We build cut-to-length and indexing machines and keep them running under service contracts. We need a brushless servo motor with a holding brake for their feed axes.

1. Volume is 400 a year. This is a middle-priced product; a stopped machine costs us more than a small saving on the motor.
2. It gives 30 N m continuously at standstill, 86 N m at peak, and 6 kW at 2,150 rpm.
3. Our drives supply 230 V three-phase from a 320 V bus, 19 A continuous and 57 A peak. They read a single-speed resolver (7 V, 10 kHz) and a normally closed overheat contact.
4. The machine face takes the pilot and bolt circle of IEC 60072 FF165: pilot 130 x 3.5 mm, four 11 mm holes on a 165 mm circle, bolted from the motor's side. Couplings fit a 24 k6 x 50 mm shaft end with an 8 mm key.
5. The shaft end carries 1,500 N sideways at its middle, steadily, and short thrusts of 500 N. Bearings last 15,000 hours at full speed.
6. With power off it holds 45 N m, with at most 1 degree of play. It releases on 24 V and at most 2 A.
7. Slow feeding must be smooth: cogging under 0.3 N m, peak to peak.
8. Room is 160 mm wide, 225 mm high and 460 mm behind the mounting face. Mass is at most 32 kg.
9. Air reaches 40 °C, with no blown cooling. The mount is a metal plate of about 450 x 300 mm. Sealing is IP65.
10. Power wires arrive in 1/2 inch liquid-tight conduit, feedback on a MIL-DTL-26482 size 14 bayonet plug with eight contacts. Fitters rewire with hand tools.
11. The shaft seal and brake wear parts can be changed without drawing the rotor.
12. The maker is a small motor works with a machine shop and a hand-winding bench. Costly tooling pays only for shapes repeated by the ten thousand.

---

**What sizes the motor**

Two limits pull against each other: 30 N m without blown air, and a body that passes between four bolts on a 165 mm circle. I take a 142 mm square frame with open flutes at its corners, so that a key reaches the mounting screws from behind.

The stator is 125 mm across with a 72 mm bore. With a 70.6 mm rotor and a 162 mm stack, 30 N m asks for a shear of 24 kPa at the rotor's surface (torque over twice the rotor's volume). A 108 mm stack would ask for 35 kPa, more than I trust in still air.

**Magnets and smooth feeding**

Magnets on the rotor's surface would hang on their glue alone in the heat, or need a sleeve, and even 1 mm of sleeve more than doubles the 0.7 mm air gap. I bury flat neodymium blocks in the sheets, six poles in three rows. At 2,150 rpm a 63.5 g magnet pulls outward with 89 N. With the iron outside it, that stresses the 1.5 mm bridges to about 20 MPa, and the sheets yield near 300.

Thirty-six slots and six poles cog every 10 degrees. Each row therefore leads the next by 3.33 degrees. One sheet shape serves all three rows: it has three keyways, and each row takes the straight key in another one.

A motor holds more than 600 sheets, so stamping dies pay even at 400 motors. The sheets are 0.5 mm electrical steel, insulated and bonded by their varnish.

**Winding for the drive we are given**

Each phase has six coils of 13 turns, with five 0.85 mm wires in hand. That gives about 1.6 N m per ampere and 98 V per 1,000 rpm, cold. At 19 A the torque is 30.4 N m. At 2,150 rpm the winding makes 211 V, and a 320 V bus can give 226 V (320/√2). More turns would help the torque and lose the speed.

A phase is about 38 m of 2.84 mm² copper: 0.23 ohm cold, 0.33 hot. At 19 A the copper loses 3 x 19² x 0.33 = 357 W. I estimate the winding at up to 138 °C on the given plate. The wire is class H, and three thermostats in series, one on each phase, open at 155 °C.

**Getting heat out and mass down**

One casting for the whole body would need a long core and drafted fins. An extruded 6063 tube, sawn to 256 mm, brings its grooves and flutes with it, for the price of one modest die. In iron the tube alone would add about 6 kg and break the 32 kg limit.

The tube is shrunk on the stator with 0.25 mm of interference. At 180 °C its bore grows by 0.47 mm, so the stack drops in with 0.22 mm to spare. Aluminium outgrows the stack by 1.4 µm a kelvin, so the nominal fit grips up to about 195 °C. A dowel through the wall clocks the stack.

Front flange, rear housing, rear cover and terminal box are A356 sand castings. Patterns suit 400 a year; permanent dies do not. The castings have drafted insides and are machined on their seats and joints; flange and rear housing are also milled round the outside, flush with the tube's flats.

**Shaft and bearings**

The side load acts 25 mm in front of the mounting face, the front bearing sits 24.5 mm behind it, and the bearings stand 265 mm apart. The front one carries 1,500 x 314.5/265 = 1,780 N. A 6207, rated at about 25.5 kN, lasts some 23,000 hours at full speed. The rear 6205 carries 280 N, and 300 N endwise from the wave washer, for over 50,000 hours. A short thrust makes that 800 N, against 3,900 N, half its static rating.

The rear bearing is fixed and the front one floats. Over 80 K the aluminium frame outgrows the steel shaft by about 0.24 mm between them, nearly the whole 0.25 mm gap of the brake. With the fixed point beside brake and resolver, that movement goes to the front, where a wave washer takes it up with 300 N. An O-ring round the floating outer ring keeps it from creeping.

The shaft is C45. At the output keyway, taken as a 20 mm round, peak torque and side load together give under 100 MPa. With notch factors of 2.5 in bending and 1.5 in torsion, 37.5 and 86 N m on the full 24 mm give about 110 MPa, against a fatigue limit near 200. The couplings drive through an 8 mm key, so the shaft comes with one of 8 x 7 x 36 mm. It is pressed in, since its keyway is open at the front and a loose key could slide out.

**A brake inside the frame**

One friction face would hold 26 N m with the springs chosen here. Two faces hold twice that for the same magnet pull. Twelve springs of 168 N press on faces of 43 mm mean radius: 2 x 0.3 x 2,016 N x 0.043 m = 52 N m.

The springs sit in a 122 mm steel body round a 34 W coil. I estimate a pull of 3,200 N at the 0.25 mm gap, and 2,200 N hot, at 21.6 V, with the gap worn to 0.35 mm. Three turned spacers set the gap by their length and guide the armature, so there are no shims.

The disc floats on a toothed hub. Play is 0.08 mm at the teeth (20 mm radius) and 0.15 mm at the armature's guides (54 mm): 0.4 degrees together.

**Wires and water**

Phase, brake, resolver and thermostat leads rise through a window in the top of the rear housing into the terminal box. The box stands on that housing alone and clears the tube by 0.5 mm. Both entries face the shaft end. Power goes to a five-pole screw strip. Feedback wires pass through two keyed plugs to the bayonet receptacle.

Box and lid seat metal to metal, which carries the earth bond. Their 2 mm FKM gaskets lie in 1.6 mm recesses, so the screws cannot crush them. O-rings seal the three round joints, and a two-lip seal the shaft.

**Assembly and service**

The wound stator goes into the hot tube. The rear housing follows with its bearing, then the rotor from the front, guided at both ends because its magnets pull sideways. Next come seal, resolver, brake, cover and box.

The seal presses in from the front, so it changes with the motor off the machine and the coupling off, while the rotor stays in. Four screws free the rear cover, and three more the counter plate. Those three still have 10 mm of thread engaged when the springs begin to relax, and the springs go slack after 6 mm. The resolver lies under the brake, so trimming it means taking the brake off. I accept that, since the brake wears and the resolver does not.

**Check against the brief**

- 30 N m continuous: missed. 19 A gives 30.4 N m only while the magnets are cold. With magnets at 120 °C I expect about 28 N m from 19 A; 30 N m then needs about 20.4 A.
- 86 N m peak: missed when hot, at about 79 N m from 57 A. I expect 86 N m only with cold magnets. For both torques the stack must grow to 177 mm (162 x 86/79, rounded up), which adds 15 mm of length and about 1.5 kg. That gives 30.6 and 86.3 N m hot, with next to nothing over for my guess at what the magnets lose, so torque measured on a hot 162 mm motor must settle the length.
- 6 kW at 2,150 rpm: to be tested, and missed with the longer stack unless the drives weaken the field. It needs 26.7 N m, and the 15 V left over must cover the winding's own drop: about 10 V in its resistance, and an inductance still to be worked out. With the longer stack the cold winding makes 230 V against 226 V, so I ask the buyer: can the drives weaken the field?
- Resolver, overheat contact, flange and shaft end: met, with 7 V at 10 kHz, normally closed contacts, a 130 x 3.5 mm pilot, four 11 mm holes on 165 mm, and 24.01 mm (k6 ends at 24.015) x 50 mm with an 8 mm key.
- Bearing life: met by calculation, about 23,000 hours against 15,000, with thrusts kept short. Grease life in the heat is to be tested.
- Brake: 52 N m against 45, 0.4 degrees against 1, and 1.4 A against 2: met by calculation. Each brake is run in and tested to 48 N m. Release when hot and worn is to be tested, since 2,200 N of pull then meets about 2,000 N of springs.
- Cogging: estimated at 0.13 N m, to be tested.
- Room: met within 160 x 225 x 460 mm, at 144 mm wide over the rating plate's pins, 201 mm high over the lid screws and 417 mm long, or 432 mm with the longer stack.
- Mass: met, at 28.6 kg against 32, or about 30.1 kg with the longer stack.
- Temperature and IP65: to be tested.
- Connections, seal and brake access: met, by a 1/2 inch fitting, eight pins in size 14, screw terminals, and a rotor that stays in. The conduit fitting is supplied as a body; its nut comes with the conduit.
- Cost: not costed. Parts, dies and labour must be priced before release.

Two weak spots remain. Heat and size scatter together may use up to 0.23 mm of the stator's 0.25 mm fit, so both diameters need close control. The terminal poles may reach 130 °C, which is why the strip has a thermoset body rated for 150 °C. The power wires must stand the same heat, which ordinary PVC insulation does not, so a label under the lid of the terminal box asks for wires rated for 150 °C.

Still missing from the model that follows, and holding up release: the longer stack, with its length settled by the hot torque, the winding's inductance, the costing, and the buyer's answers on the drives and on whether the power wires stand 150 °C.

design.py (build123d, millimetres) builds the pieces and their assembly, and ends with product, the parts list, where each made piece names the folder of its shop programs. Its other words: bodies: what moves as one, the first standing still; joins: how the copies of a body hold; joints: a tree, each at 0 in the pose drawn; after: joints that move first; stops: copies that meet at the end of a range; springs: their two ends; cables: drawn only; order: each copy with the way it comes from, and how far; show: about six seconds of the product at work; in_place: wound, tied or threaded where it sits; yearly: how many are made in a year; spec: the ratings, loads, sizes and flows of such a product; drives: what moves each axis; tools: tool points with their payload. Part 1 of 3:

FILE: design.py
"""Brushless servo motor, 142 mm frame, 30 N m, with resolver, holding brake and terminal box."""

import math

from build123d import *


# Names that end in _X are distances behind the mounting face. A round piece is built about its own z,
# which points to the rear of the motor; its y points up.

# ---- frame
FRAME = 142
CORNER_R = 10
AXIS_Z = FRAME / 2
MOUNT_PCD, MOUNT_HOLE = 165, 11
PILOT_D, PILOT_H = 130, 3.5  # IEC 60072 FF165, j6
FLUTE_R = 12  # about each mounting hole, for the key
TIE_PCD, TIE_ANGLE = 147.5, 57  # the flange's M8 screws stand in a pinwheel, one beside each flute
TIE_CLEAR, TIE_CBORE, TIE_CBORE_H = 9, 14, 9
REAR_TIE_PCD, REAR_TIE_ANGLE, REAR_TIE_CBORE = 143, 57.5, 10.5  # M6, midway between flute, groove and bore
DOWEL_D, DOWEL_L, DOWEL_IN, DOWEL_CLEAR = 4, 12, 8, 4.2  # clocks each end housing on the tube
SPIGOT_BORE, SPIGOT_H, SPIGOT_PLAY = 126, 7, 0.06
ORING_CORD, GLAND_W, GLAND_H, GLAND_AT = 2, 2.7, 1.55, 2  # radial O-ring gland, ISO 3601
LEAD_IN, EDGE = 0.5, 0.3
SEAM = 0.5  # broken edges that mark the joints of cover and lid
DRAFT, POCKET_DRAFT, CAST_R = 1, 2, 3

# ---- front flange
FLANGE_T, FLANGE_EDGE = 19, 0.8
RECESS_D, RECESS_FLOOR_D, RECESS_X = 100, 93, 5
NOSE_D, NOSE_FOOT_D, NOSE_R = 75, 79, 2
NOSE_X = 1.5  # a hub that is seated on the shaft's shoulder turns clear of the nose
SEAL_OD, SEAL_W, SEAL_X = 47, 7, 4  # DIN 3760 35 x 47 x 7
SEAL_STOP_D = 41
WAVE_X, WAVE_H, WAVE_T = 13, 3, 1
FRONT_BEARING, BALL_D, BALLS = (35, 72, 17), 11.1, 9  # 6207
FRONT_BEARING_X = WAVE_X + WAVE_H
BEARING_PLAY, BEARING_GRIP = 0.015, 0.01  # H7 bores, k5 seats
CREEP_RING_X = FRONT_BEARING_X + FRONT_BEARING[2] / 2  # an O-ring keeps the floating outer ring from creeping in the hot flange
FLANGE_HUB_D, FLANGE_HUB_X = 85, 35
FLANGE_POCKET_R, FLANGE_WEB_X, FLANGE_RIBS, FLANGE_RIB_T = (44.5, 57.5), 12, 6, 5
SPOT_D, SPOT_H = 6, 1.8  # drill spot in the flange's far edge

# ---- finned tube
TUBE_L = 256
TUBE_X = FLANGE_T
GROOVES = [(1.8, 2, 0.6), (5.7, 2, 0.8), (10.6, 2, 1.3), (15.2, 2.2, 2), (19.8, 2.4, 3.2), (27.2, 2.8, 5), (34, 5.6, 5.5)]  # from the middle, width, depth
FIN_R = 0.5
TUBE_CORE_D, STATOR_SHRINK = 123, 0.25  # the tube grows 1.4 um a kelvin more than the stack, so it grips up to 195 C
STATOR_PIN_L, NOTCH_W, NOTCH_H = 10, 4.1, 1.7  # a dowel through the wall clocks the stack
TIE_TAP, TIE_DRILL, REAR_TIE_TAP, REAR_TIE_DRILL = 24, 29, 14, 18

# ---- rear housing
HOUSING_L, FLUTE_RUN, FLUTE_END_R = 68, 46, 3
HOUSING_X = TUBE_X + TUBE_L
REAR_BEARING, REAR_BALL_D = (25, 52, 15), 7.9  # 6205
REAR_BEARING_Z, BEARING_NIP = 7, 0.15  # the retainer bears on the outer ring
LEAD_ROOM_R, WEB_Z = (38, 57), (20, 29)
SHOULDER_D = 44  # bears on the outer ring only
RESOLVER_D, RESOLVER_L, RESOLVER_BORE, RESOLVER_GAP_D = 72, 24, 24, 46
RESOLVER_PROUD, RESOLVER_PLAY = 1, 0.04
RESOLVER_PIN_AT, RESOLVER_TRIM = (0, 33), 2  # a dowel clocks the resolver's stator, and leaves so many degrees each way to trim its zero
CLAMP_PCD, CLAMP_D, CLAMP_T, CLAMP_TAP, CLAMP_DRILL = 80, 11, 4, 8, 11
REAR_POCKET_R, LUG_W, LUG_BORE = (45, 58), 14, 95
BRAKE_SEAT_Z, BRAKE_TAP, BRAKE_DRILL = 60, 17, 21
COVER_BORE = 132
COVER_TAP, COVER_DRILL = 14, 17
WINDOW_W, WINDOW_Z, WINDOW_R, WINDOW_FLOOR = 32, (10, 56), 7, 42  # way for the leads
BOX_SCREW_Z, BOX_SCREW_Y, BOX_TAP, BOX_DRILL = (13, 49), 29, 12, 15
SEAT_L, SEAT_W, SEAT_R, SEAT_GROOVE_W = 51, 72, 4, 6  # the land round the window, and the groove round that for the box's gasket
RETAINER_D, RETAINER_T, RETAINER_PCD, RETAINER_TAP, RETAINER_DRILL = 74, 5, 64, 13, 16
RETAINER_PILOT_D, RETAINER_PILOT_H = 51.9, 3
HUB_FACE_Z = REAR_BEARING_Z - RETAINER_PILOT_H + BEARING_NIP

# ---- rear cover
COVER_L, COVER_EDGE_R = 56, 1.5
COVER_X = HOUSING_X + HOUSING_L
BOSS_D, BOSS_TOP_D, BOSS_H, BOSS_R = 108, 92, 18, 4
COVER_WALL, COVER_ROOM_D = 5, 129
COVER_CBORE, COVER_CBORE_H = 10, 8

# ---- terminal box, built upright about the middle of its lid, from its underside
BOX_X, BOX_W, BOX_H, BOX_R = 283.5, 138, 53.5, 6
LID_L, LID_T = 119, 2.5
LIP_T, LIP_GAP = 3.2, 0.3
GASKET_T, GASKET_GAP = 2, 1.6  # box and lid seat on bare metal; each gasket lies sunk, squeezed by a fifth (11 to 27% over the sheet's tolerance)
SEAT_GASKET_W, REBATE_W, LID_GASKET_W = 4, 3.5, 3.2
OVERHANG_GAP = 0.5  # the box stands on the rear housing alone, clear of the tube
BOX_Z = FRAME
BOX_FRONT = -(LID_L / 2 + LIP_GAP + LIP_T)
BOX_WALL, BOX_FRONT_WALL, BOX_FLOOR, BOX_BOSS_R, BOX_DRAFT = 5.5, 9, 6, 7.5, 1.5
FLOOR_R = 2
LID_CORNER, LID_MIDDLE = (50, 58.5), (54, 63.5)  # screws at the corners and at the middle of each side
LID_TAP, LID_DRILL = 11, 14
WIRE_LABEL = (30, 60, 0.2)  # under the lid
DIMPLES, DIMPLE_D, DIMPLE_H = [(12.5, 62), (34, 60), (49.5, 43.5), (51, 12.5)], 3, 0.6  # in each quarter of the lid
ENTRY_Z, RECEPTACLE_Y, CONDUIT_Y = 28.5, 25.5, -24
SHELL_D, SHELL_L, SHELL_FLANGE, SHELL_FLANGE_T, SHELL_PITCH = 22.2, 13, 28.6, 1.6, 23  # MIL-DTL-26482 size 14
SHELL_HOLE, SHELL_BACK = 21, 10
SHELL_GASKET_T, SHELL_GAP, SHELL_TAP, SHELL_DRILL = 0.8, 0.65, 4.6, 5.4  # blind holes, so that none passes the gasket
INSERT_D, INSERT_RIB = 18.2, 0.6
PIN_PITCH = 3.3
PINS = [(-1, 1), (0, 1), (-1, 0), (0, -1), (2, 0), (2, -1), (2, -2), (1, -2)]  # places fitted, on the insert's 60 degree grid
CONDUIT_THREAD, CONDUIT_PITCH, CONDUIT_L, THROAT_D = 21, 1.814, 9, 16.4  # 1/2-14 NPSM
FIELD_LEADS = [(4.4, (-4.6, 1)), (4.4, (-1.5, -4)), (4.4, (0, 3.5)), (3.6, (3.5, -3.5)), (1.6, (6, 0.3)), (1.6, (5.2, 2.8))]  # U, V, W, earth, brake: diameter, place in the throat
GROMMET_L, GROMMET_FLANGE, GROMMET_SQUEEZE = 8, 1.5, 0.6
PLUGS = [(28, 3), (15, 1)]  # resolver and thermostats: place along the box, and poles in each of two rows
PLUG_Y, PLUG_H, PLUG_L, SOCKET_L, PLUG_PITCH = 33, 9, 8, 17, 3
PAD_Z, EARTH_Z, RAIL_W = 18, 9, 9  # top of the terminal rail and of the earth boss
STRIP_AT, EARTH_R, EARTH_ANGLE = (-13.5, -11), 6, 235
STRIP_TAP, STRIP_DRILL = 8, 10
TONGUE_T, LOCK_WASHER_T = 1, 1.2  # under the earth screw
SPOTFACE_D, SPOTFACE_Z = 12, 4.5
POLES, POLE_PITCH, STRIP_W, STRIP_H = 5, 13, 23, 20  # terminal strip for 10 mm2
POLE_D, POLE_BORE, POLE_Z, POLE_SCREW_Y, POLE_TOP, POLE_SCREW_L = 7.3, 5, 5.2, 6, 9.6, 9
FERRULES, FERRULE_L = (3.2, 3.2, 3.2, 1.7, 1.7), 9  # on each pole: 4 mm2 for U, V and W, 1 mm2 for the brake, DIN 46228
POLE_FLOOR = POLE_Z - POLE_BORE / 2

# ---- rating plate
PLATE_X, PLATE_L, PLATE_W, PLATE_T, PLATE_R = 112, 111, 54, 0.5, 2.5
PLATE_HOLES, PLATE_CLEAR, PLATE_PILOT, PLATE_PILOT_H = (104, 47), 2.4, 2, 6

# ---- stator: 36 slots, six poles; a coil has 13 turns of 5 x 0.85 mm, 37 mm2 of copper in the 78 mm2 inside liner and wedge
SHEET_T, STACK_L, STACK_X = 0.5, 162, 66  # the sheets are insulated and bonded by their varnish
STATOR_D, STATOR_BORE, SLOTS, MOTOR_POLES = 125, 72, 36, 6
SLOT_ANGLE, POLE_ANGLE = 360 / SLOTS, 360 / MOTOR_POLES
TOOTH_W, SLOT_MOUTH, TIP_T, SLOT_START, SLOT_END, SLOT_R = 3.2, 2, 0.8, 37.6, 56.2, 2
PAPER_T, LINER_OUT, WEDGE_LAP = 0.25, 3, 3.4  # the wedge is a cap whose legs lap inside the liner
COIL_SPAN, PHASE_ANGLES = 5, (145, 105, 65)  # slots spanned, and the first slot of U, V and W
TIERS = [(53.2, 58.5), (44.1, 52.9), (37.6, 43.8)]  # end turns of U, V and W: inner and outer radius
KNEES = [(50.3, 58.5), TIERS[1], (37.6, 48)]  # their legs, where they pass under the other phases: 70 mm2 or more
KNEE_Z, EAR_Z, TIER_FROM, TIER_TO, TIER_R = 10.5, 17, (11.5, 18, 11.5), 27, 1.5  # from the stack's face
TAPE_W, TAPE_T, TAPE_Z = 2, 0.3, 5.5  # lacing
THERMOSTAT, THERMOSTAT_ANGLES = (5, 11, 3), (50, 10, 330)  # one on each phase
SPLICE_D, SPLICE_L, SPLICE_ANGLE = 8, 13, 230  # star point

# ---- rotor: north and south magnets in turn, which give 1.6 N m an ampere and 98 V at 1000 rpm
AIR_GAP, CROWN = 0.7, 1  # each pole is crowned: between the poles the gap is wider by so much
ROTOR_D = STATOR_BORE - 2 * AIR_GAP
MAGNET, MAGNET_R, MAGNET_ROWS = (6, 26.5, 53.5), 27.6, 3
ROW_L, SKEW = STACK_L / MAGNET_ROWS, SLOT_ANGLE / MAGNET_ROWS  # each row leads the next by a third of a slot, which cancels cogging
POCKET_PLAY, POCKET_CORNER = (0.15, 0.3), 0.8
CORE_D, CORE_PLAY, CORE_KEY_PLAY = 36, 0.05, 0.1
END_RING_D, END_RING_T = 68, 8
CORE_KEY, CORE_KEY_DEPTH = (10, 8, 110), 5  # DIN 6885 A
KEY_ANGLE = 15  # of the output keyway, from the top

# ---- shaft
SHAFT_D, SHAFT_L, KEYWAY_W, KEYWAY_H = 24, 50, 8, 4
KEYWAY_CUTTER, KEYWAY_END, SHOULDER_R = 25, -13, 1
OUTPUT_KEY = (KEYWAY_W, 7, 36)  # DIN 6885 A, on the flat of the keyway's floor
CENTRE_D, CENTRE_H = 5, 4.3
COLLAR_D, NECK_D = 44, 31
NUT_THREAD, NUT_PITCH, NUT_D, NUT_H = 22, 1.5, 34, 7  # DIN 70852
RELIEF_W, RELIEF_D, THREAD_L = 3, 19.7, 11.5
TAIL_D, TAIL_X = 20, 393
CLIP_T, CLIP_GROOVE, CLIP_SLOT = 1.2, 19, 1.3  # DIN 471 20 x 1.2
CORE_THREAD, CORE_NUT_D, CORE_NUT_H, CORE_RELIEF_D = 35, 50, 8, 32.7  # DIN 70852
TAKE_UP = 3  # the nut clamps a core that is so much longer or shorter
CORE_NUT_X = STACK_X + STACK_L + END_RING_T
HUB_KEY, HUB_KEY_DEPTH = (6, 6, 28), 3.5  # DIN 6885 A
TAB_W, TAB_Z, TAB_FLOOR = 4, (8, 22), 10.3  # a tab in the resolver's bore, and the floor of its keyway
SPACER_D = 31
SLIP = 0.02  # off the shaft where a hub is pushed on by hand
REAR_BEARING_X = HOUSING_X + REAR_BEARING_Z
RETAINER_X = REAR_BEARING_X - RETAINER_PILOT_H - RETAINER_T
SPACER_X = REAR_BEARING_X + REAR_BEARING[2]
RESOLVER_X = HOUSING_X + WEB_Z[1]
NUT_X = RESOLVER_X + RESOLVER_L
RELIEF_X = NUT_X - RELIEF_W + 0.5
CLAMP_Z = WEB_Z[1] + RESOLVER_L - RESOLVER_PROUD

# ---- brake: 12 springs of 168 N on two faces of 43 mm mean radius hold 52 N m at a friction of 0.3;
# the coil, 1225 ampere-turns, pulls 3200 N, and still 2200 N when hot, at 21.6 V, across a gap worn to 0.35
BRAKE_D, BRAKE_L, BRAKE_BORE, BRAKE_PCD, BRAKE_GAP = 122, 32, 42, 108, 0.25
BRAKE_PILOT_L, BRAKE_RELIEF_D = 15, 121.5
COIL_R, COIL_H, COIL_LEAD_D = (33, 47), 23, 6
SPRING_WIRE, SPRING_D, SPRING_COILS, SPRING_FREE = 1.8, 9.6, 8, 27.2
SPRING_POCKET, SPRING_POCKET_H, SPRING_OFFSET = 10.5, 21, 10  # in pairs, between the screws
ARMATURE_D, ARMATURE_BORE, ARMATURE_T, GUIDE_D, HEAD_NOTCH = 123, 46, 7.8, 10.1, 12  # it passes over the hub's teeth
DISC_T, LINING_T, LINING_D, LINING_BORE = 3.8, 1.5, 96, 76
COUNTER_T, COUNTER_D, COUNTER_BORE, EAR_R = 5.8, 98, 62, 7
POST_D, POST_BORE, POST_SEAT_D, POST_SEAT_H, POST_TAP, POST_DRILL = 9.95, 6.2, 10, 4, 17, 20  # the spacers stand in counterbores, and their length sets the gap
MOUNT_ANGLE, POST_ANGLE = 30, 90  # first of three mounting screws, and of three spacers
MODULE, TEETH, BACKLASH = 2, 20, 0.04  # off the teeth of both hub and disc; with the armature's guides, the braked shaft has 0.4 degrees of play
HUB_D, HUB_L, HUB_TEETH_L, HUB_LEAD_IN, HUB_X, HUB_KEYWAY = 34, 34, 16, 1.5, 354, 12.8
BRAKE_X = HOUSING_X + BRAKE_SEAT_Z
ARMATURE_X = BRAKE_X + BRAKE_L + BRAKE_GAP
DISC_X = ARMATURE_X + ARMATURE_T + LINING_T
COUNTER_X = DISC_X + DISC_T + LINING_T
POST_X = BRAKE_X + BRAKE_L - POST_SEAT_H
POST_L = COUNTER_X - POST_X
SPRING_L = SPRING_POCKET_H + BRAKE_GAP

CLEAR = {3: 3.4, 4: 4.5, 5: 5.5, 6: 6.6}  # ISO 273
PITCH = {3: 0.5, 4: 0.7, 5: 0.8, 6: 1, 8: 1.25}
UP = (Align.CENTER, Align.CENTER, Align.MIN)
DOWN = (Align.CENTER, Align.CENTER, Align.MAX)


def polar(r, angle):
    return (r * math.cos(math.radians(angle)), r * math.sin(math.radians(angle)))


def circle_of(pcd, count, start=0):
    return [polar(pcd / 2, start + 360 * i / count) for i in range(count)]


def quarters(x, y):
    return [(x, y), (-x, y), (-x, -y), (x, -y)]


MOUNT_HOLES = circle_of(MOUNT_PCD, 4, 45)
FLUTE_AT = MOUNT_HOLES[0][0] - FLUTE_R  # the flutes' walls, from the middle
TIE_HOLES = circle_of(TIE_PCD, 4, TIE_ANGLE)
REAR_TIE_HOLES = circle_of(REAR_TIE_PCD, 4, REAR_TIE_ANGLE)
DOWEL_AT = polar(TIE_PCD / 2, 180 - TIE_ANGLE)
RETAINER_HOLES = circle_of(RETAINER_PCD, 3, MOUNT_ANGLE)
CLAMP_HOLES = circle_of(CLAMP_PCD, 3)
BRAKE_HOLES = circle_of(BRAKE_PCD, 3, MOUNT_ANGLE)
POST_HOLES = circle_of(BRAKE_PCD, 3, POST_ANGLE)
SPRING_HOLES = circle_of(BRAKE_PCD, 6, -SPRING_OFFSET) + circle_of(BRAKE_PCD, 6, SPRING_OFFSET)
COIL_LEAD_AT = (0, sum(COIL_R) / 2)
LID_HOLES = quarters(*LID_CORNER) + [(LID_MIDDLE[0], 0), (0, LID_MIDDLE[1]), (-LID_MIDDLE[0], 0), (0, -LID_MIDDLE[1])]
LID_DIMPLES = [p for d in DIMPLES for p in quarters(*d)]
OVERHANG_TO = HOUSING_X + OVERHANG_GAP - BOX_X
WINDOW_AT, WINDOW_L = HOUSING_X + sum(WINDOW_Z) / 2 - BOX_X, WINDOW_Z[1] - WINDOW_Z[0]
BOX_HOLES = [(HOUSING_X + z - BOX_X, y) for z in BOX_SCREW_Z for y in (-BOX_SCREW_Y, BOX_SCREW_Y)]
EARTH_HOLE = (sum(BOX_SCREW_Z) / 2, -BOX_SCREW_Y)  # in the rear housing: the earth screw passes through the box into the frame
EARTH_AT = (HOUSING_X + EARTH_HOLE[0] - BOX_X, EARTH_HOLE[1])
HOUSING_TOP_HOLES = [(z, y) for z in BOX_SCREW_Z for y in (-BOX_SCREW_Y, BOX_SCREW_Y)] + [EARTH_HOLE]
STRIP_HOLES = [(STRIP_AT[0], STRIP_AT[1] + side * (POLES - 2) * POLE_PITCH / 2) for side in (-1, 1)]
POLE_SCREWS = [(POLE_PITCH * (i - (POLES - 1) / 2), y, d) for y in (-POLE_SCREW_Y, POLE_SCREW_Y) for i, d in enumerate(FERRULES)]  # place, and what each one clamps
SHELL_HOLES = quarters(SHELL_PITCH / 2, SHELL_PITCH / 2)
PIN_PLACES = [(PIN_PITCH * (i + j / 2), PIN_PITCH * j * math.sin(math.radians(60))) for i, j in PINS]
PLATE_PLACES = quarters(PLATE_HOLES[0] / 2, PLATE_HOLES[1] / 2)


# ---------------------------------------------------------------- sections and features that several pieces share


def section(points, radii=None):
    """A closed outline; radii rounds the corners, by their number in the list."""
    with BuildSketch(mode=Mode.PRIVATE) as outline:
        with BuildLine():
            Polyline(*points, close=True)
        make_face()
        for corner, radius in (radii or {}).items():
            fillet(outline.vertices().sort_by_distance((*points[corner], 0))[0], radius)
    return outline.sketch


def turned(points, radii=None):
    """Half a section (radius, z), stood up for a revolve about z."""
    return Plane.XZ * section(points, radii)


def spigot(bore, root, way):
    """The outside of a spigot from its root to its tip, with the O-ring gland and the lead-in."""
    r, floor = (bore - SPIGOT_PLAY) / 2, bore / 2 - GLAND_H
    steps = [(r, 0), (r, GLAND_AT), (floor, GLAND_AT), (floor, GLAND_AT + GLAND_W), (r, GLAND_AT + GLAND_W), (r, SPIGOT_H - LEAD_IN), (r - LEAD_IN, SPIGOT_H)]
    return [(radius, root + way * z) for radius, z in steps]


def tapped_hole(d, thread, drilled):
    """A blind tapped hole that runs down from z = 0: thread, core hole and drill point."""
    core = (d - PITCH[d]) / 2
    with BuildPart(mode=Mode.PRIVATE) as hole:
        revolve(turned([(0, 0), (d / 2, 0), (d / 2, -thread), (core, -thread), (core, -drilled), (0, -drilled - core / math.tan(math.radians(70)))]), Axis.Z)
    return hole.part


def flutes():
    """The four open corners."""
    with BuildSketch(mode=Mode.PRIVATE) as corners:
        with Locations(*quarters(FLUTE_AT + FRAME / 4, FLUTE_AT + FRAME / 4)):
            RectangleRounded(FRAME / 2, FRAME / 2, FLUTE_R)
    return corners.sketch


def cast_pockets(radii, ribs, rib_t, first_rib, mouth, floor, run_on):
    """A ring of drafted pockets between ribs. Their sizes hold at the mouth, and they run on past it."""
    grow = run_on * math.tan(math.radians(POCKET_DRAFT))
    with BuildPart(mode=Mode.PRIVATE) as pockets:
        with BuildSketch(Plane.XY.offset(mouth + run_on)) as plan:
            Circle(radii[1] + grow)
            Circle(radii[0] - grow, mode=Mode.SUBTRACT)
            with PolarLocations(sum(radii) / 2, ribs, first_rib):
                Rectangle(radii[1] / 2, rib_t - 2 * grow, mode=Mode.SUBTRACT)
            fillet(plan.vertices(), CAST_R + 2)
        extrude(amount=floor - mouth - run_on, taper=POCKET_DRAFT)
        fillet(pockets.edges().group_by(Axis.Z)[0], CAST_R)
    return pockets.part


# ---------------------------------------------------------------- housings


def flange_recess():
    """The cast ring recess in the pilot, round the nose that holds the seal."""
    slope = (RECESS_D - RECESS_FLOOR_D) / 2 / (RECESS_X + PILOT_H)
    outline = [(0, -2 * PILOT_H), (RECESS_D / 2 + slope * PILOT_H, -2 * PILOT_H), (RECESS_FLOOR_D / 2, RECESS_X), (NOSE_FOOT_D / 2, RECESS_X), (NOSE_D / 2, NOSE_X), (0, NOSE_X)]
    return turned(outline, {2: CAST_R, 3: CAST_R, 4: NOSE_R})


def flange_pockets():
    return cast_pockets(FLANGE_POCKET_R, FLANGE_RIBS, FLANGE_RIB_T, 0, FLANGE_T + SPIGOT_H, FLANGE_WEB_X, 3)


def flange_bores():
    """The seal's seat and the bearing's seat, from the front to the rear."""
    bore, seal = (FRONT_BEARING[1] + BEARING_PLAY) / 2, SEAL_OD / 2
    seal_seat = [(seal + LEAD_IN, NOSE_X), (seal, NOSE_X + LEAD_IN), (seal, SEAL_X + SEAL_W), (SEAL_STOP_D / 2, SEAL_X + SEAL_W)]
    bearing_seat = [(SEAL_STOP_D / 2, WAVE_X), (bore, WAVE_X), (bore, FLANGE_HUB_X - 2 * LEAD_IN), (bore + 2 * LEAD_IN, FLANGE_HUB_X)]
    return seal_seat, bearing_seat


def make_front_flange():
    seal_seat, bearing_seat = flange_bores()
    with BuildPart() as flange:
        with BuildSketch():
            RectangleRounded(FRAME, FRAME, CORNER_R)
        extrude(amount=FLANGE_T)
        chamfer(flange.edges().group_by(Axis.Z)[0], FLANGE_EDGE)
        revolve(turned([(0, 0), (PILOT_D / 2, 0), (PILOT_D / 2, LEAD_IN - PILOT_H), (PILOT_D / 2 - LEAD_IN, -PILOT_H), (0, -PILOT_H)]), Axis.Z)
        hub = [(FLANGE_HUB_D / 2, FLANGE_T + SPIGOT_H), (FLANGE_HUB_D / 2, FLANGE_HUB_X), (0, FLANGE_HUB_X)]
        revolve(turned([(0, FLANGE_T), *spigot(SPIGOT_BORE, FLANGE_T, 1), *hub]), Axis.Z)
        revolve(flange_recess(), Axis.Z, mode=Mode.SUBTRACT)
        add(flange_pockets(), mode=Mode.SUBTRACT)
        revolve(turned([(0, NOSE_X), *seal_seat, *bearing_seat, (0, FLANGE_HUB_X)]), Axis.Z, mode=Mode.SUBTRACT)
        with Locations((0, 0, CREEP_RING_X)):
            Cylinder(FRONT_BEARING[1] / 2 + GLAND_H, GLAND_W, mode=Mode.SUBTRACT)
        with Locations(*MOUNT_HOLES):
            Hole(MOUNT_HOLE / 2)
        with Locations(*TIE_HOLES):
            Hole(TIE_CLEAR / 2)
            Cylinder(TIE_CBORE / 2, TIE_CBORE_H, align=UP, mode=Mode.SUBTRACT)
        with Locations((*DOWEL_AT, FLANGE_T)):
            Hole(DOWEL_CLEAR / 2, DOWEL_L - DOWEL_IN + 1)
        with Locations(Plane.YZ * Pos(0, FLANGE_T / 2, FRAME / 2)):
            Cone(0, SPOT_D / 2, SPOT_H, align=DOWN, mode=Mode.SUBTRACT)
    return flange.part


def tube_section():
    """The outside of the extrusion: four grooved flats and four flutes, corner by corner (x, y, radius)."""
    top = FRAME / 2
    flat = [(FLUTE_AT, top, 2 * FIN_R)]
    for at, width, depth in GROOVES[::-1] + [(-at, width, depth) for at, width, depth in GROOVES]:
        tip = min(FIN_R, 0.4 * depth)
        root = min(0.4 * width, 0.5 * depth)
        flat += [(at + width / 2, top, tip), (at + width / 2, top - depth, root), (at - width / 2, top - depth, root), (at - width / 2, top, tip)]
    flat += [(-FLUTE_AT, top, 2 * FIN_R), (-FLUTE_AT, FLUTE_AT, FLUTE_R)]
    outline = flat + [(-y, x, r) for x, y, r in flat] + [(-x, -y, r) for x, y, r in flat] + [(y, -x, r) for x, y, r in flat]
    with BuildSketch(mode=Mode.PRIVATE) as extrusion:
        with BuildLine():
            FilletPolyline(*[(x, y) for x, y, _ in outline], radius=[r for _, _, r in outline], close=True)
        make_face()
    return extrusion.sketch


def tube_bores():
    """The front bore, with the stator's seat up to its shoulder, and the rear bore."""
    mouth, seat, core = SPIGOT_BORE / 2, (STATOR_D - STATOR_SHRINK) / 2, TUBE_CORE_D / 2
    stack = STACK_X - TUBE_X
    front = [(mouth + LEAD_IN, 0), (mouth, 3 * LEAD_IN), (mouth, stack - 4), (seat, stack - 2), (seat, stack + STACK_L), (core, stack + STACK_L)]
    rear = [(core, TUBE_L - SPIGOT_H - 1), (mouth, TUBE_L - SPIGOT_H - 1), (mouth, TUBE_L - 3 * LEAD_IN), (mouth + LEAD_IN, TUBE_L)]
    return front, rear


def make_finned_tube():
    front, rear = tube_bores()
    with BuildPart() as tube:
        extrude(tube_section(), amount=TUBE_L, dir=(0, 0, 1))
        revolve(turned([(0, 0), *front, *rear, (0, TUBE_L)]), Axis.Z, mode=Mode.SUBTRACT)
        with Locations(*[Location((x, y, 0), (180, 0, 0)) for x, y in TIE_HOLES]):
            add(tapped_hole(8, TIE_TAP, TIE_DRILL), mode=Mode.SUBTRACT)
        with Locations(*[(x, y, TUBE_L) for x, y in REAR_TIE_HOLES]):
            add(tapped_hole(6, REAR_TIE_TAP, REAR_TIE_DRILL), mode=Mode.SUBTRACT)
        with Locations((*DOWEL_AT, 0), (*DOWEL_AT, TUBE_L)):
            Hole(DOWEL_D / 2, DOWEL_IN + 2)
        with Locations(Plane.ZY * Pos(PLATE_X - TUBE_X, 0, FRAME / 2)):  # for the stator's dowel, under the rating plate
            Hole(DOWEL_D / 2, FRAME / 2 - TUBE_CORE_D / 2)
        with Locations(*[Plane.ZY * Pos(PLATE_X - TUBE_X + u, v, FRAME / 2) for u, v in PLATE_PLACES]):
            Hole(PLATE_PILOT / 2, PLATE_PILOT_H)
    return tube.part


def lead_room():
    """The cast room in the front of the rear housing, round the bearing hub."""
    lean, mouth, hub = math.tan(math.radians(POCKET_DRAFT)), -SPIGOT_H - 4, HUB_FACE_Z - 2.5
    inner, outer = LEAD_ROOM_R
    outline = [(0, mouth), (outer, mouth), (outer - lean * (WEB_Z[0] - mouth), WEB_Z[0]), (inner + lean * (WEB_Z[0] - hub), WEB_Z[0]), (inner, hub), (0, hub)]
    return turned(outline, {2: CAST_R, 3: CAST_R})


def housing_pockets():
    return cast_pockets(REAR_POCKET_R, 3, LUG_W, MOUNT_ANGLE, BRAKE_SEAT_Z, WEB_Z[1], HOUSING_L + SPIGOT_H + 4 - BRAKE_SEAT_Z)


def housing_bores():
    """The seats of bearing, resolver and brake, from the front to the rear."""
    bore, pocket, seat = (REAR_BEARING[1] + BEARING_PLAY) / 2, RESOLVER_D / 2, BRAKE_D / 2
    hub, shoulder, end = HUB_FACE_Z, REAR_BEARING_Z + REAR_BEARING[2], HOUSING_L + SPIGOT_H
    bearing_seat = [(LEAD_ROOM_R[0] + 2, hub), (bore + LEAD_IN, hub), (bore, hub + LEAD_IN), (bore, shoulder), (SHOULDER_D / 2, shoulder)]
    resolver_seat = [(SHOULDER_D / 2, WEB_Z[1]), (pocket, WEB_Z[1]), (pocket, CLAMP_Z - LEAD_IN), (pocket + LEAD_IN, CLAMP_Z), (LUG_BORE / 2, CLAMP_Z)]
    brake_seat = [(LUG_BORE / 2, BRAKE_SEAT_Z), (seat, BRAKE_SEAT_Z), (seat, end - LEAD_IN), (seat + LEAD_IN, end)]
    return bearing_seat, resolver_seat, brake_seat


def seat_band(width):
    """A band round the land that the box stands on."""
    with BuildSketch(mode=Mode.PRIVATE) as band:
        RectangleRounded(SEAT_L + 2 * width, SEAT_W + 2 * width, SEAT_R + width)
        RectangleRounded(SEAT_L, SEAT_W, SEAT_R, mode=Mode.SUBTRACT)
    return band.sketch


def make_rear_housing():
    end, (bearing_seat, resolver_seat, brake_seat) = HOUSING_L + SPIGOT_H, housing_bores()
    with BuildPart(mode=Mode.PRIVATE) as open_corners:
        extrude(flutes(), amount=FLUTE_RUN)
        fillet(open_corners.edges().group_by(Axis.Z)[-1], FLUTE_END_R)
    with BuildPart() as housing:
        with BuildSketch():
            RectangleRounded(FRAME, FRAME, CORNER_R)
        extrude(amount=HOUSING_L)
        chamfer(housing.edges().group_by(Axis.Z)[-1], SEAM)
        add(open_corners.part, mode=Mode.SUBTRACT)
        revolve(turned([(0, 0), *spigot(SPIGOT_BORE, 0, -1), (0, -SPIGOT_H)]), Axis.Z)
        revolve(turned([(0, HOUSING_L), *spigot(COVER_BORE, HOUSING_L, 1), (0, end)]), Axis.Z)
        revolve(lead_room(), Axis.Z, mode=Mode.SUBTRACT)
        add(housing_pockets(), mode=Mode.SUBTRACT)
        revolve(turned([(0, 0), (bearing_seat[0][0], 0), *bearing_seat, *resolver_seat, *brake_seat, (0, end)]), Axis.Z, mode=Mode.SUBTRACT)
        with BuildSketch(Plane.ZX.offset(WINDOW_FLOOR)):
            with Locations((sum(WINDOW_Z) / 2, 0)):
                RectangleRounded(WINDOW_L, WINDOW_W, WINDOW_R)
        extrude(amount=FRAME / 2, mode=Mode.SUBTRACT)
        extrude(Plane.ZX * Pos(HOUSING_L / 2, 0, FRAME / 2) * seat_band(SEAT_GROOVE_W), amount=GASKET_GAP, dir=(0, -1, 0), mode=Mode.SUBTRACT)
        with Locations(*[(x, y, HOUSING_L) for x, y in REAR_TIE_HOLES]):
            Hole(CLEAR[6] / 2)
            Hole(REAR_TIE_CBORE / 2, TIE_CBORE_H)
        with Locations(DOWEL_AT):
            Hole(DOWEL_CLEAR / 2, DOWEL_L - DOWEL_IN + 1)
        with Locations((*RESOLVER_PIN_AT, WEB_Z[1])):
            Hole(DOWEL_D / 2, DOWEL_IN + 2)
        with Locations(*[Location((x, y, HUB_FACE_Z), (180, 0, 0)) for x, y in RETAINER_HOLES]):
            add(tapped_hole(5, RETAINER_TAP, RETAINER_DRILL), mode=Mode.SUBTRACT)
        with Locations(*[(x, y, HOUSING_L) for x, y in MOUNT_HOLES]):
            add(tapped_hole(5, COVER_TAP, COVER_DRILL), mode=Mode.SUBTRACT)
        with Locations(*[(x, y, BRAKE_SEAT_Z) for x, y in BRAKE_HOLES]):
            add(tapped_hole(6, BRAKE_TAP, BRAKE_DRILL), mode=Mode.SUBTRACT)
        with Locations(*[(x, y, CLAMP_Z) for x, y in CLAMP_HOLES]):
            add(tapped_hole(3, CLAMP_TAP, CLAMP_DRILL), mode=Mode.SUBTRACT)
        with Locations(*[Plane.ZX * Pos(z, y, FRAME / 2) for z, y in HOUSING_TOP_HOLES]):
            add(tapped_hole(5, BOX_TAP, BOX_DRILL), mode=Mode.SUBTRACT)
    return housing.part


def cover_room(stock=0):
    """Half the section of the cover's cast inside, run on by the stock on its open face."""
    room, lean = COVER_ROOM_D / 2, math.tan(math.radians(POCKET_DRAFT))
    floor, top = COVER_L - COVER_WALL, COVER_L + BOSS_H - COVER_WALL
    inside = [(0, -stock), (room + lean * stock, -stock), (room - lean * floor, floor), (BOSS_D / 2 - 3, floor), (BOSS_TOP_D / 2 - 3, top), (0, top)]
    return turned(inside, {2: CAST_R, 3: CAST_R, 4: CAST_R})


def cover_block(stock=0):
    """The cover's cast outside, with stock on its open face."""
    grow = stock * math.tan(math.radians(DRAFT))
    floor, top = COVER_L - COVER_WALL, COVER_L + BOSS_H
    with BuildPart(mode=Mode.PRIVATE) as cover:
        with BuildSketch(Plane.XY.offset(-stock)):
            RectangleRounded(FRAME + 2 * grow, FRAME + 2 * grow, CORNER_R + grow)
        extrude(amount=COVER_L + stock, taper=DRAFT)
        fillet(cover.edges().group_by(Axis.Z)[-1], COVER_EDGE_R)
        boss = [(0, floor), (BOSS_D / 2 + 4, floor), (BOSS_D / 2 + 4, COVER_L), (BOSS_D / 2, COVER_L), (BOSS_TOP_D / 2, top), (0, top)]
        revolve(turned(boss, {3: CAST_R, 4: BOSS_R}), Axis.Z)
    return cover.part


def cover_bore():
    mouth = COVER_BORE / 2
    return [(mouth + LEAD_IN, 0), (mouth, 3 * LEAD_IN), (mouth, SPIGOT_H + 1)]


def make_rear_cover():
    with BuildPart() as cover:
        add(cover_block())
        revolve(cover_room(), Axis.Z, mode=Mode.SUBTRACT)
        revolve(turned([(0, 0), *cover_bore(), (0, SPIGOT_H + 1)]), Axis.Z, mode=Mode.SUBTRACT)
        with Locations(*[(x, y, COVER_L) for x, y in MOUNT_HOLES]):  # screws in the rear face
            Hole(CLEAR[5] / 2)
            Hole(COVER_CBORE / 2, COVER_CBORE_H)
    return cover.part


def lid_outline(front=-LID_L / 2, grow=0):
    """Square at the front, where it meets the lip, and round at the rear corners."""
    rear, side = LID_L / 2 + grow, BOX_W / 2 + grow
    return section([(front, -side), (rear, -side), (rear, side), (front, side)], {1: BOX_R + grow, 2: BOX_R + grow})


def box_mouth(grow=0):
    """The opening of the box: its walls, with a boss for each lid screw, and fillets between them."""
    blend = CAST_R + 1
    front, rear, side, boss = BOX_FRONT + BOX_FRONT_WALL + blend, LID_L / 2 - BOX_WALL - blend, BOX_W / 2 - BOX_WALL - blend, BOX_BOSS_R + blend
    with BuildSketch(mode=Mode.PRIVATE) as mouth:
        with Locations(((front + rear) / 2, 0)):
            Rectangle(rear - front, 2 * side)
        with Locations(*[Pos(x, y) * Rot(0, 0, math.degrees(math.atan2(y, x))) for x, y in LID_HOLES]):
            Circle(boss, mode=Mode.SUBTRACT)
        offset(amount=blend + grow)
    return mouth.sketch


def box_room(stock=0):
    """The cast inside of the box, less the terminal rail and the earth boss; stock is left on their tops."""
    top = BOX_H + LID_T + 3
    with BuildPart(mode=Mode.PRIVATE) as room:
        with BuildSketch(Plane.XY.offset(top)):
            add(box_mouth((top - BOX_H) * math.tan(math.radians(BOX_DRAFT))))
        extrude(amount=BOX_FLOOR - top, taper=BOX_DRAFT)
        with BuildSketch(Plane.XY.offset(BOX_FLOOR)):
            with Locations(STRIP_AT):
                SlotOverall(POLES * POLE_PITCH, RAIL_W, rotation=90)
        extrude(amount=PAD_Z + stock - BOX_FLOOR, taper=POCKET_DRAFT, mode=Mode.SUBTRACT)
        with BuildSketch(Plane.XY.offset(BOX_FLOOR)):
            with Locations(EARTH_AT):
                Circle(EARTH_R)
        extrude(amount=EARTH_Z + stock - BOX_FLOOR, taper=POCKET_DRAFT, mode=Mode.SUBTRACT)
        fillet(room.faces().sort_by(Axis.Z)[0].edges(), FLOOR_R)
    return room.part


def make_terminal_box():
    with BuildPart() as box:
        with BuildSketch(Plane.XY.offset(BOX_H - SEAM)) as rim:
            add(lid_outline(BOX_FRONT - 2))
        extrude(amount=SEAM - BOX_H, taper=DRAFT)
        extrude(rim.sketch, amount=SEAM, taper=45)
        split(bisect_by=Plane.YZ.offset(BOX_FRONT), keep=Keep.TOP)
        with Locations((BOX_FRONT + LIP_T / 2, 0, BOX_H - 2 * SEAM)):
            Box(LIP_T, BOX_W, LID_T + 2 * SEAM, align=UP)
        add(box_room(), mode=Mode.SUBTRACT)
        with BuildSketch(Plane.XY.offset(BOX_H)):  # for the lid's gasket, which runs inside the screws
            add(box_mouth(REBATE_W))
        extrude(amount=-GASKET_GAP, mode=Mode.SUBTRACT)
        with Locations((OVERHANG_TO, 0, 0)):
            Box(LID_L, BOX_W, OVERHANG_GAP, align=(Align.MAX, Align.CENTER, Align.MIN), mode=Mode.SUBTRACT)
        with BuildSketch():
            with Locations((WINDOW_AT, 0)):
                RectangleRounded(WINDOW_L, WINDOW_W, WINDOW_R)
        extrude(amount=BOX_FLOOR + FLOOR_R + 1, mode=Mode.SUBTRACT)
        with Locations(*[(x, y, SPOTFACE_Z) for x, y in BOX_HOLES]):
            Hole(CLEAR[5] / 2, BOX_FLOOR)
            Cylinder(SPOTFACE_D / 2, 2, align=UP, mode=Mode.SUBTRACT)
        with Locations(*[(x, y, BOX_H) for x, y in LID_HOLES]):
            add(tapped_hole(4, LID_TAP, LID_DRILL), mode=Mode.SUBTRACT)
        with Locations(*[(x, y, PAD_Z) for x, y in STRIP_HOLES]):
            add(tapped_hole(3, STRIP_TAP, STRIP_DRILL), mode=Mode.SUBTRACT)
        with Locations((*EARTH_AT, EARTH_Z)):
            Hole(CLEAR[5] / 2, EARTH_Z)
        wall = Plane.YZ.offset(BOX_FRONT)
        with Locations(wall * Pos(CONDUIT_Y, ENTRY_Z)):
            Hole(CONDUIT_THREAD / 2, 2 * BOX_FRONT_WALL)
        with Locations(wall * Pos(RECEPTACLE_Y, ENTRY_Z)):
            Hole(SHELL_HOLE / 2, 2 * BOX_FRONT_WALL)
        with Locations(*[wall * Pos(RECEPTACLE_Y + y, ENTRY_Z + z) * Rot(180, 0, 0) for y, z in SHELL_HOLES]):
            add(tapped_hole(3, SHELL_TAP, SHELL_DRILL), mode=Mode.SUBTRACT)
    return box.part


def make_lid():
    with BuildPart() as lid:
        extrude(lid_outline(), amount=LID_T)
        chamfer(lid.edges().group_by(Axis.Z)[-1], SEAM)
        with Locations(*LID_HOLES):
            Hole(CLEAR[4] / 2)
        with Locations(*[(x, y, LID_T) for x, y in LID_DIMPLES]):
            Hole(DIMPLE_D / 2, DIMPLE_H)
    return lid.part


def make_wire_label():
    """It asks the fitter for wires that stand the heat of the terminals."""
    with BuildPart() as label:
        Box(*WIRE_LABEL, align=UP)
    return label.part


def make_lid_gasket():
    with BuildPart() as gasket:
        with BuildSketch():
            add(box_mouth(LID_GASKET_W))
            add(box_mouth(), mode=Mode.SUBTRACT)
        extrude(amount=GASKET_T)
    return gasket.part


def make_box_gasket():
    with BuildPart() as gasket:
        with BuildSketch():
            add(seat_band(SEAT_GASKET_W))
        extrude(amount=GASKET_T)
    return gasket.part


def make_rating_plate():
    with BuildPart() as plate:
        with BuildSketch():
            RectangleRounded(PLATE_L, PLATE_W, PLATE_R)
            with Locations(*PLATE_PLACES):
                Circle(PLATE_CLEAR / 2, mode=Mode.SUBTRACT)
        extrude(amount=PLATE_T)
    return plate.part


# ---------------------------------------------------------------- stator


def slot_side(r, inset=0):
    """Half the width of a slot between two parallel teeth, at the radius r."""
    half = math.radians(180 / SLOTS)
    return r * math.tan(half) - (TOOTH_W / 2 + inset) / math.cos(half)


def both_sides(side):
    return [(r, -w) for r, w in side] + side[::-1]


def stator_slot():
    bore = STATOR_BORE / 2
    side = [(bore - 1, SLOT_MOUTH / 2), (bore + TIP_T, SLOT_MOUTH / 2), (SLOT_START, slot_side(SLOT_START)), (SLOT_END, slot_side(SLOT_END))]
    return section(both_sides(side), {3: SLOT_R, 4: SLOT_R})


def stator_notch():
    """Behind a tooth: it lines the sheets up, and takes the dowel in the tube."""
    with BuildSketch(mode=Mode.PRIVATE) as notch:
        with Locations((-STATOR_D / 2, 0)):
            RectangleRounded(2 * NOTCH_H, NOTCH_W, EDGE)
    return notch.sketch


def make_stator_pack():
    with BuildPart() as pack:
        with BuildSketch():
            Circle(STATOR_D / 2)
            Circle(STATOR_BORE / 2, mode=Mode.SUBTRACT)
            with PolarLocations(0, SLOTS, SLOT_ANGLE / 2):
                add(stator_slot(), mode=Mode.SUBTRACT)
            add(stator_notch(), mode=Mode.SUBTRACT)
        extrude(amount=STACK_L)
    return pack.part


def slot_fill(start, inset, end=None):
    """What lies in a slot from the radius start outward, inset from its walls: to the radius end, or to the slot's floor."""
    corners = {} if end else {1: SLOT_R - inset, 2: SLOT_R - inset}
    return section(both_sides([(r, slot_side(r, inset)) for r in (start, end or SLOT_END - inset)]), corners)

def in_every_slot(outside, inside):
    """A folded paper in each slot, which stands out at both ends of the stack."""
    with BuildPart() as papers:
        with BuildSketch(Plane.XY.offset(-LINER_OUT)):
            with PolarLocations(0, SLOTS, SLOT_ANGLE / 2):
                add(outside)
                add(inside, mode=Mode.SUBTRACT)
        extrude(amount=STACK_L + 2 * LINER_OUT)
    return papers.part


def make_slot_liners():
    return in_every_slot(slot_fill(SLOT_START, 0.01), slot_fill(SLOT_START - 1, PAPER_T))


def make_slot_wedges():
    tips = SLOT_START + WEDGE_LAP
    return in_every_slot(slot_fill(SLOT_START, PAPER_T + 0.01, tips), slot_fill(SLOT_START + PAPER_T, 2 * PAPER_T, tips + 1))


def leg_section(inner, outer):
    """A coil's leg that fills its slot's sector, less the paper at its sides, between two radii."""
    def half(r):
        return r * math.tan(math.radians(SLOT_ANGLE / 2)) - 0.6 * PAPER_T

    return section(both_sides([(inner + 0.05, half(inner)), (outer - 1.1, half(outer - 1.1)), (outer - 0.15, half(outer) - 1)]))


def make_winding(phase):
    """One phase: six coils in series, every second one reversed. Each leaves its two slots, spreads into its tier and crosses over there."""
    (inner, outer), start = TIERS[phase], TIER_FROM[phase]
    straight, inset, first, tips = LINER_OUT + 0.5, PAPER_T + 0.02, SLOT_START + PAPER_T + 0.02, SLOT_START + WEDGE_LAP + 0.02
    back = [(SLOT_END - SLOT_R, slot_side(SLOT_END - SLOT_R, inset)), (SLOT_END - inset, slot_side(SLOT_END) - SLOT_R)]
    in_slot = section(both_sides([(first, slot_side(first, inset + PAPER_T)), (tips, slot_side(tips, inset + PAPER_T)), (tips, slot_side(tips, inset)), *back]))
    leg = [(straight, section(both_sides([(first, slot_side(first, inset)), *back]))), (KNEE_Z, leg_section(*KNEES[phase])), (max(EAR_Z, start + 2 * TIER_R), leg_section(inner, outer))]
    overhang = 0.4 * SLOT_ANGLE
    with BuildPart(mode=Mode.PRIVATE) as side:
        extrude(Pos(0, 0, -straight) * in_slot, amount=STACK_L + 2 * straight, dir=(0, 0, 1))
        for face, way in ((0, -1), (STACK_L, 1)):
            loft([Pos(0, 0, face + way * z) * shape for z, shape in leg], ruled=True)
    with BuildPart(mode=Mode.PRIVATE) as coil:
        add([side.part, side.part.rotate(Axis.Z, COIL_SPAN * SLOT_ANGLE)])
        with BuildSketch(Plane.XZ.rotated((0, 0, -overhang))):
            with Locations(((inner + outer) / 2, STACK_L / 2)):
                with GridLocations(1, STACK_L + start + TIER_TO, 1, 2):
                    RectangleRounded(outer - inner, TIER_TO - start, TIER_R)
        revolve(axis=Axis.Z, revolution_arc=COIL_SPAN * SLOT_ANGLE + 2 * overhang)
    with BuildPart() as winding:
        with PolarLocations(0, MOTOR_POLES):
            add(coil.part)
        with BuildSketch(Plane.XZ.rotated((0, 0, 2 * SLOT_ANGLE))):
            with Locations(((inner + outer) / 2, STACK_L + TIER_TO - 2)):
                Rectangle(2.2, 2.2)  # the wire runs on from coil to coil
        revolve(axis=Axis.Z, revolution_arc=360 - POLE_ANGLE)
    return winding.part


def make_phase_separators(way):
    """At one end of the stack: a collar on each side of V's tier, folded over the legs of U and W that spread under it, and a flap wherever the legs of two phases meet."""
    pair, foot = 2 * SLOT_ANGLE, TIER_FROM[0] - 0.3
    collars = [(TIERS[1][1] + TIERS[0][0]) / 2, (TIERS[1][0] + TIERS[2][1]) / 2]

    def paper(middle):
        return section([(r - PAPER_T / 2, way * z) for r, z in middle] + [(r + PAPER_T / 2, way * z) for r, z in middle[::-1]])

    with BuildPart(mode=Mode.PRIVATE) as pole:
        for r, (knee, tier), angle in zip(collars, ((KNEES[0][0], TIERS[0][0]), (KNEES[2][1], TIERS[2][1])), PHASE_ANGLES[::2]):
            legs_from = angle - 1.5 * SLOT_ANGLE
            folded = [(r + knee - tier, KNEE_Z + 0.3), (r, EAR_Z + 0.3), (r, TIER_TO)]
            revolve(Plane.XZ.rotated((0, 0, legs_from)) * paper(folded), Axis.Z, pair)
            revolve(Plane.XZ.rotated((0, 0, legs_from + pair)) * paper([(r, foot), (r, TIER_TO)]), Axis.Z, POLE_ANGLE - pair)
    inner, outer, stem = TIERS[2][0], TIERS[0][1], TIER_FROM[1] - 0.3
    flap = [(inner, 0), (outer, 0), (outer, foot), (collars[0], foot), (collars[0], stem), (collars[1], stem), (collars[1], foot), (inner, foot)]
    with BuildPart() as separators:
        with PolarLocations(0, MOTOR_POLES):
            add(pole.part)
        with PolarLocations(0, SLOTS // 2, SLOT_ANGLE):
            add(extrude(turned([(r, way * z) for r, z in flap]), amount=PAPER_T / 2, both=True, mode=Mode.PRIVATE))
    return separators.part


def make_lacing():
    """At both ends, a turn of tape round all three tiers, through every second gap between the legs."""
    inner, outer = TIERS[2][0] - 0.03, TIERS[0][1] + 0.01
    with BuildPart(mode=Mode.PRIVATE) as turns:
        with BuildSketch(Plane.XZ):
            with Locations(((inner + outer) / 2, STACK_L / 2)):
                with GridLocations(1, STACK_L + TAPE_Z + TIER_TO, 1, 2):
                    RectangleRounded(outer - inner + 2 * TAPE_T, TIER_TO - TAPE_Z + 2 * TAPE_T, TIER_R + TAPE_T)
                    RectangleRounded(outer - inner, TIER_TO - TAPE_Z, TIER_R, mode=Mode.SUBTRACT)
        extrude(amount=TAPE_W / 2, both=True)
    with BuildPart() as lacing:
        with PolarLocations(0, SLOTS // 2):
            add(turns.part)
    return lacing.part


def make_thermostat():
    with BuildPart() as switch:
        with BuildSketch():
            RectangleRounded(THERMOSTAT[0], THERMOSTAT[1], 1.5)
        extrude(amount=THERMOSTAT[2])
        fillet(switch.edges().group_by(Axis.Z)[-1], 1)
    return switch.part


def make_star_splice():
    """A closed-end splice in its sleeve, crimped flat, that lies on the end turns."""
    with BuildPart() as splice:
        with BuildSketch(Plane.XZ):
            with Locations((0, SPLICE_D / 2)):
                RectangleRounded(SPLICE_D + 1, SPLICE_D, 3)
        extrude(amount=SPLICE_L / 2, both=True)
        fillet(splice.edges().group_by(Axis.Y)[-1], 2)
    return splice.part


# ---------------------------------------------------------------- rotor


def shaft_steps():
    """Each length of the shaft from the front: diameter, where it ends, chamfer at its free corner."""
    return [
        (SHAFT_D + BEARING_GRIP, 0, 1),
        (FRONT_BEARING[0] + BEARING_GRIP, FRONT_BEARING_X + FRONT_BEARING[2], 1),
        (COLLAR_D, STACK_X - END_RING_T, LEAD_IN),
        (CORE_D - SLIP, CORE_NUT_X - TAKE_UP, EDGE),
        (CORE_THREAD, CORE_NUT_X + CORE_NUT_H + TAKE_UP, 1),
        (NECK_D, REAR_BEARING_X, LEAD_IN),
        (REAR_BEARING[0] + BEARING_GRIP, SPACER_X - 0.5, 0.3),
        (RESOLVER_BORE - SLIP, RELIEF_X, 0.3),
        (NUT_THREAD, RELIEF_X + THREAD_L, 0.8),
        (TAIL_D - SLIP, TAIL_X, LEAD_IN),
    ]


def shaft_outline():
    """Radius and z along the shaft: it rises to the collar, and falls from there to the tail."""
    outline, start = [], -SHAFT_L
    for i, (d, end, edge) in enumerate(shaft_steps()):
        r = d / 2
        outline += [(r - edge, start), (r, start + edge)] if i <= 2 else [(r, start)]
        outline += [(r, end - edge), (r - edge, end)] if i >= 2 else [(r, end)]
        start = end
    return outline


SHAFT_GROOVES = [(CORE_RELIEF_D, CORE_NUT_X - TAKE_UP, RELIEF_W), (RELIEF_D, RELIEF_X, RELIEF_W), (CLIP_GROOVE, HUB_X - CLIP_SLOT, CLIP_SLOT), (CLIP_GROOVE, HUB_X + HUB_L, CLIP_SLOT)]  # diameter, start, width
SHAFT_KEYS = [(CORE_KEY, STACK_X + STACK_L / 2, CORE_D / 2 - CORE_KEY_DEPTH), (HUB_KEY, HUB_X + HUB_L / 2, TAIL_D / 2 - HUB_KEY_DEPTH)]  # key, middle, floor
TAB_WAY = (RESOLVER_X + TAB_Z[0] - TAB_W, RELIEF_X + THREAD_L + TAB_W)  # the resolver's keyway runs out through the thread


def make_shaft():
    with BuildPart() as shaft:
        revolve(turned([(0, CENTRE_H - SHAFT_L), (CENTRE_D / 2, -SHAFT_L), *shaft_outline(), (CENTRE_D / 2, TAIL_X), (0, TAIL_X - CENTRE_H)], {4: SHOULDER_R}), Axis.Z)
        for d, start, width in SHAFT_GROOVES:
            revolve(turned([(d / 2, start), (COLLAR_D / 2, start), (COLLAR_D / 2, start + width), (d / 2, start + width)]), Axis.Z, mode=Mode.SUBTRACT)
        for (width, height, length), middle, floor in SHAFT_KEYS:
            with BuildSketch(Plane.YZ.offset(floor)):
                with Locations((0, middle)):
                    SlotOverall(length, width, rotation=90)
            extrude(amount=height, mode=Mode.SUBTRACT)
        with BuildSketch(Plane.YZ.offset(TAB_FLOOR)):
            with Locations((0, sum(TAB_WAY) / 2)):
                SlotOverall(TAB_WAY[1] - TAB_WAY[0], TAB_W, rotation=90)
        extrude(amount=TAB_W, mode=Mode.SUBTRACT)
        with BuildSketch(Plane.YZ):  # the output keyway runs out as its cutter leaves it
            with Locations((SHAFT_D / 2 - KEYWAY_H + KEYWAY_CUTTER / 2, KEYWAY_END - SHAFT_L / 2)):
                SlotCenterToCenter(SHAFT_L, KEYWAY_CUTTER, rotation=90)
        extrude(amount=KEYWAY_W / 2, both=True, mode=Mode.SUBTRACT)
    return shaft.part


POCKET = (MAGNET[0] + POCKET_PLAY[0], MAGNET[1] + POCKET_PLAY[1])
POCKET_R = MAGNET_R - POCKET_PLAY[0] / 2  # the magnets bear on the pockets' outer faces
PACK_KEYWAY = (CORE_D / 2 + 3.3, CORE_KEY[0] + CORE_KEY_PLAY)  # to, wide
KEYWAY_ANGLES = [360 * row / MAGNET_ROWS + (row - 1) * SKEW for row in range(MAGNET_ROWS)]  # each row of sheets takes the key in another one


def make_rotor_pack():
    crown, dip = ROTOR_D / 2, ROTOR_D / 2 - CROWN
    with BuildPart() as pack:
        with BuildSketch() as plan:
            with BuildLine():
                for pole in (i * POLE_ANGLE for i in range(MOTOR_POLES)):
                    ThreePointArc(polar(dip, pole - POLE_ANGLE / 2), polar(crown, pole), polar(dip, pole + POLE_ANGLE / 2))
            make_face()
            fillet(plan.vertices(), 2)
            Circle((CORE_D + CORE_PLAY) / 2, mode=Mode.SUBTRACT)
            with Locations(*[Rot(0, 0, angle) for angle in KEYWAY_ANGLES]):
                RectangleRounded(*PACK_KEYWAY, LEAD_IN, align=(Align.MIN, Align.CENTER), mode=Mode.SUBTRACT)
            with PolarLocations(POCKET_R, MOTOR_POLES):
                RectangleRounded(*POCKET, POCKET_CORNER, mode=Mode.SUBTRACT)
        extrude(amount=ROW_L)
    return pack.part


def make_magnet():
    with BuildPart() as magnet:
        Box(*MAGNET, align=UP)
        chamfer(magnet.edges().filter_by(Axis.Z), 0.5)
    return magnet.part


def ring(outside, bore, length, edge=EDGE):
    """A plain turned ring with broken edges."""
    with BuildPart() as part:
        Cylinder(outside / 2, length, align=UP)
        Hole(bore / 2)
        if edge:
            chamfer(part.edges().filter_by(GeomType.CIRCLE), edge)
    return part.part


def make_end_ring():
    return ring(END_RING_D, CORE_D, END_RING_T, LEAD_IN)


def make_resolver_spacer():
    return ring(SPACER_D, RESOLVER_BORE, RESOLVER_X - SPACER_X)


def retainer_outline():
    """Half its section: the outside from the flange to the pilot, then the bore."""
    flange, pilot, bore, tip = RETAINER_D / 2, RETAINER_PILOT_D / 2, SHOULDER_D / 2, RETAINER_T + RETAINER_PILOT_H
    outside = [(flange - EDGE, 0), (flange, EDGE), (flange, RETAINER_T - EDGE), (flange - EDGE, RETAINER_T), (pilot, RETAINER_T), (pilot, tip - LEAD_IN), (pilot - LEAD_IN, tip)]
    return outside, [(bore + EDGE, tip), (bore, tip - EDGE), (bore, EDGE), (bore + EDGE, 0)]


def make_bearing_retainer():
    outside, bore = retainer_outline()
    with BuildPart() as retainer:
        revolve(turned(outside + bore), Axis.Z)
        with Locations(*RETAINER_HOLES):
            Hole(CLEAR[5] / 2)
    return retainer.part


# ---------------------------------------------------------------- brake


def make_brake_body():
    with BuildPart() as body:
        Cylinder((BRAKE_D - SPIGOT_PLAY) / 2, BRAKE_PILOT_L, align=UP)
        Cylinder(BRAKE_RELIEF_D / 2, BRAKE_L, align=UP)
        Hole(BRAKE_BORE / 2)
        rims = body.edges().filter_by(GeomType.CIRCLE).group_by(Axis.Z)
        chamfer(rims[0] + rims[-1], LEAD_IN)
        with BuildSketch(Plane.XY.offset(BRAKE_L)):
            Circle(COIL_R[1])
            Circle(COIL_R[0], mode=Mode.SUBTRACT)
        extrude(amount=-COIL_H, mode=Mode.SUBTRACT)
        with Locations(*[(x, y, BRAKE_L) for x, y in SPRING_HOLES]):
            Hole(SPRING_POCKET / 2, SPRING_POCKET_H)
        with Locations(*BRAKE_HOLES):
            Hole(CLEAR[6] / 2)
        with Locations(COIL_LEAD_AT):
            Hole(COIL_LEAD_D / 2)
        with Locations(*[(x, y, BRAKE_L) for x, y in POST_HOLES]):
            Hole(POST_SEAT_D / 2, POST_SEAT_H)
            add(tapped_hole(6, POST_TAP, POST_DRILL), mode=Mode.SUBTRACT)
    return body.part


def armature_plan():
    """With a notch round the head of each mounting screw."""
    with BuildSketch(mode=Mode.PRIVATE) as plan:
        Circle(ARMATURE_D / 2)
        Circle(ARMATURE_BORE / 2, mode=Mode.SUBTRACT)
        with PolarLocations(BRAKE_PCD / 2 + 10, 3, MOUNT_ANGLE):
            SlotCenterToCenter(20, HEAD_NOTCH, mode=Mode.SUBTRACT)
        fillet([v for v in plan.vertices() if math.hypot(v.X, v.Y) > ARMATURE_D / 2 - 0.01 and abs(v.Y) > 1], 1)
    return plan.sketch


def make_brake_armature():
    with BuildPart() as armature:
        extrude(armature_plan(), amount=ARMATURE_T)
        with Locations(*POST_HOLES):
            Hole(GUIDE_D / 2)
    return armature.part


def make_counter_plate():
    with BuildPart() as plate:
        with BuildSketch() as plan:
            Circle(COUNTER_D / 2)
            with PolarLocations(BRAKE_PCD / 2 - 10, 3, POST_ANGLE):
                SlotCenterToCenter(20, 2 * EAR_R)
            fillet([v for v in plan.vertices() if abs(math.hypot(v.X, v.Y) - COUNTER_D / 2) < 0.01 and abs(v.Y) > 1], 4)
            Circle(COUNTER_BORE / 2, mode=Mode.SUBTRACT)
            with Locations(*POST_HOLES):
                Circle(CLEAR[6] / 2, mode=Mode.SUBTRACT)
        extrude(amount=COUNTER_T)
    return plate.part
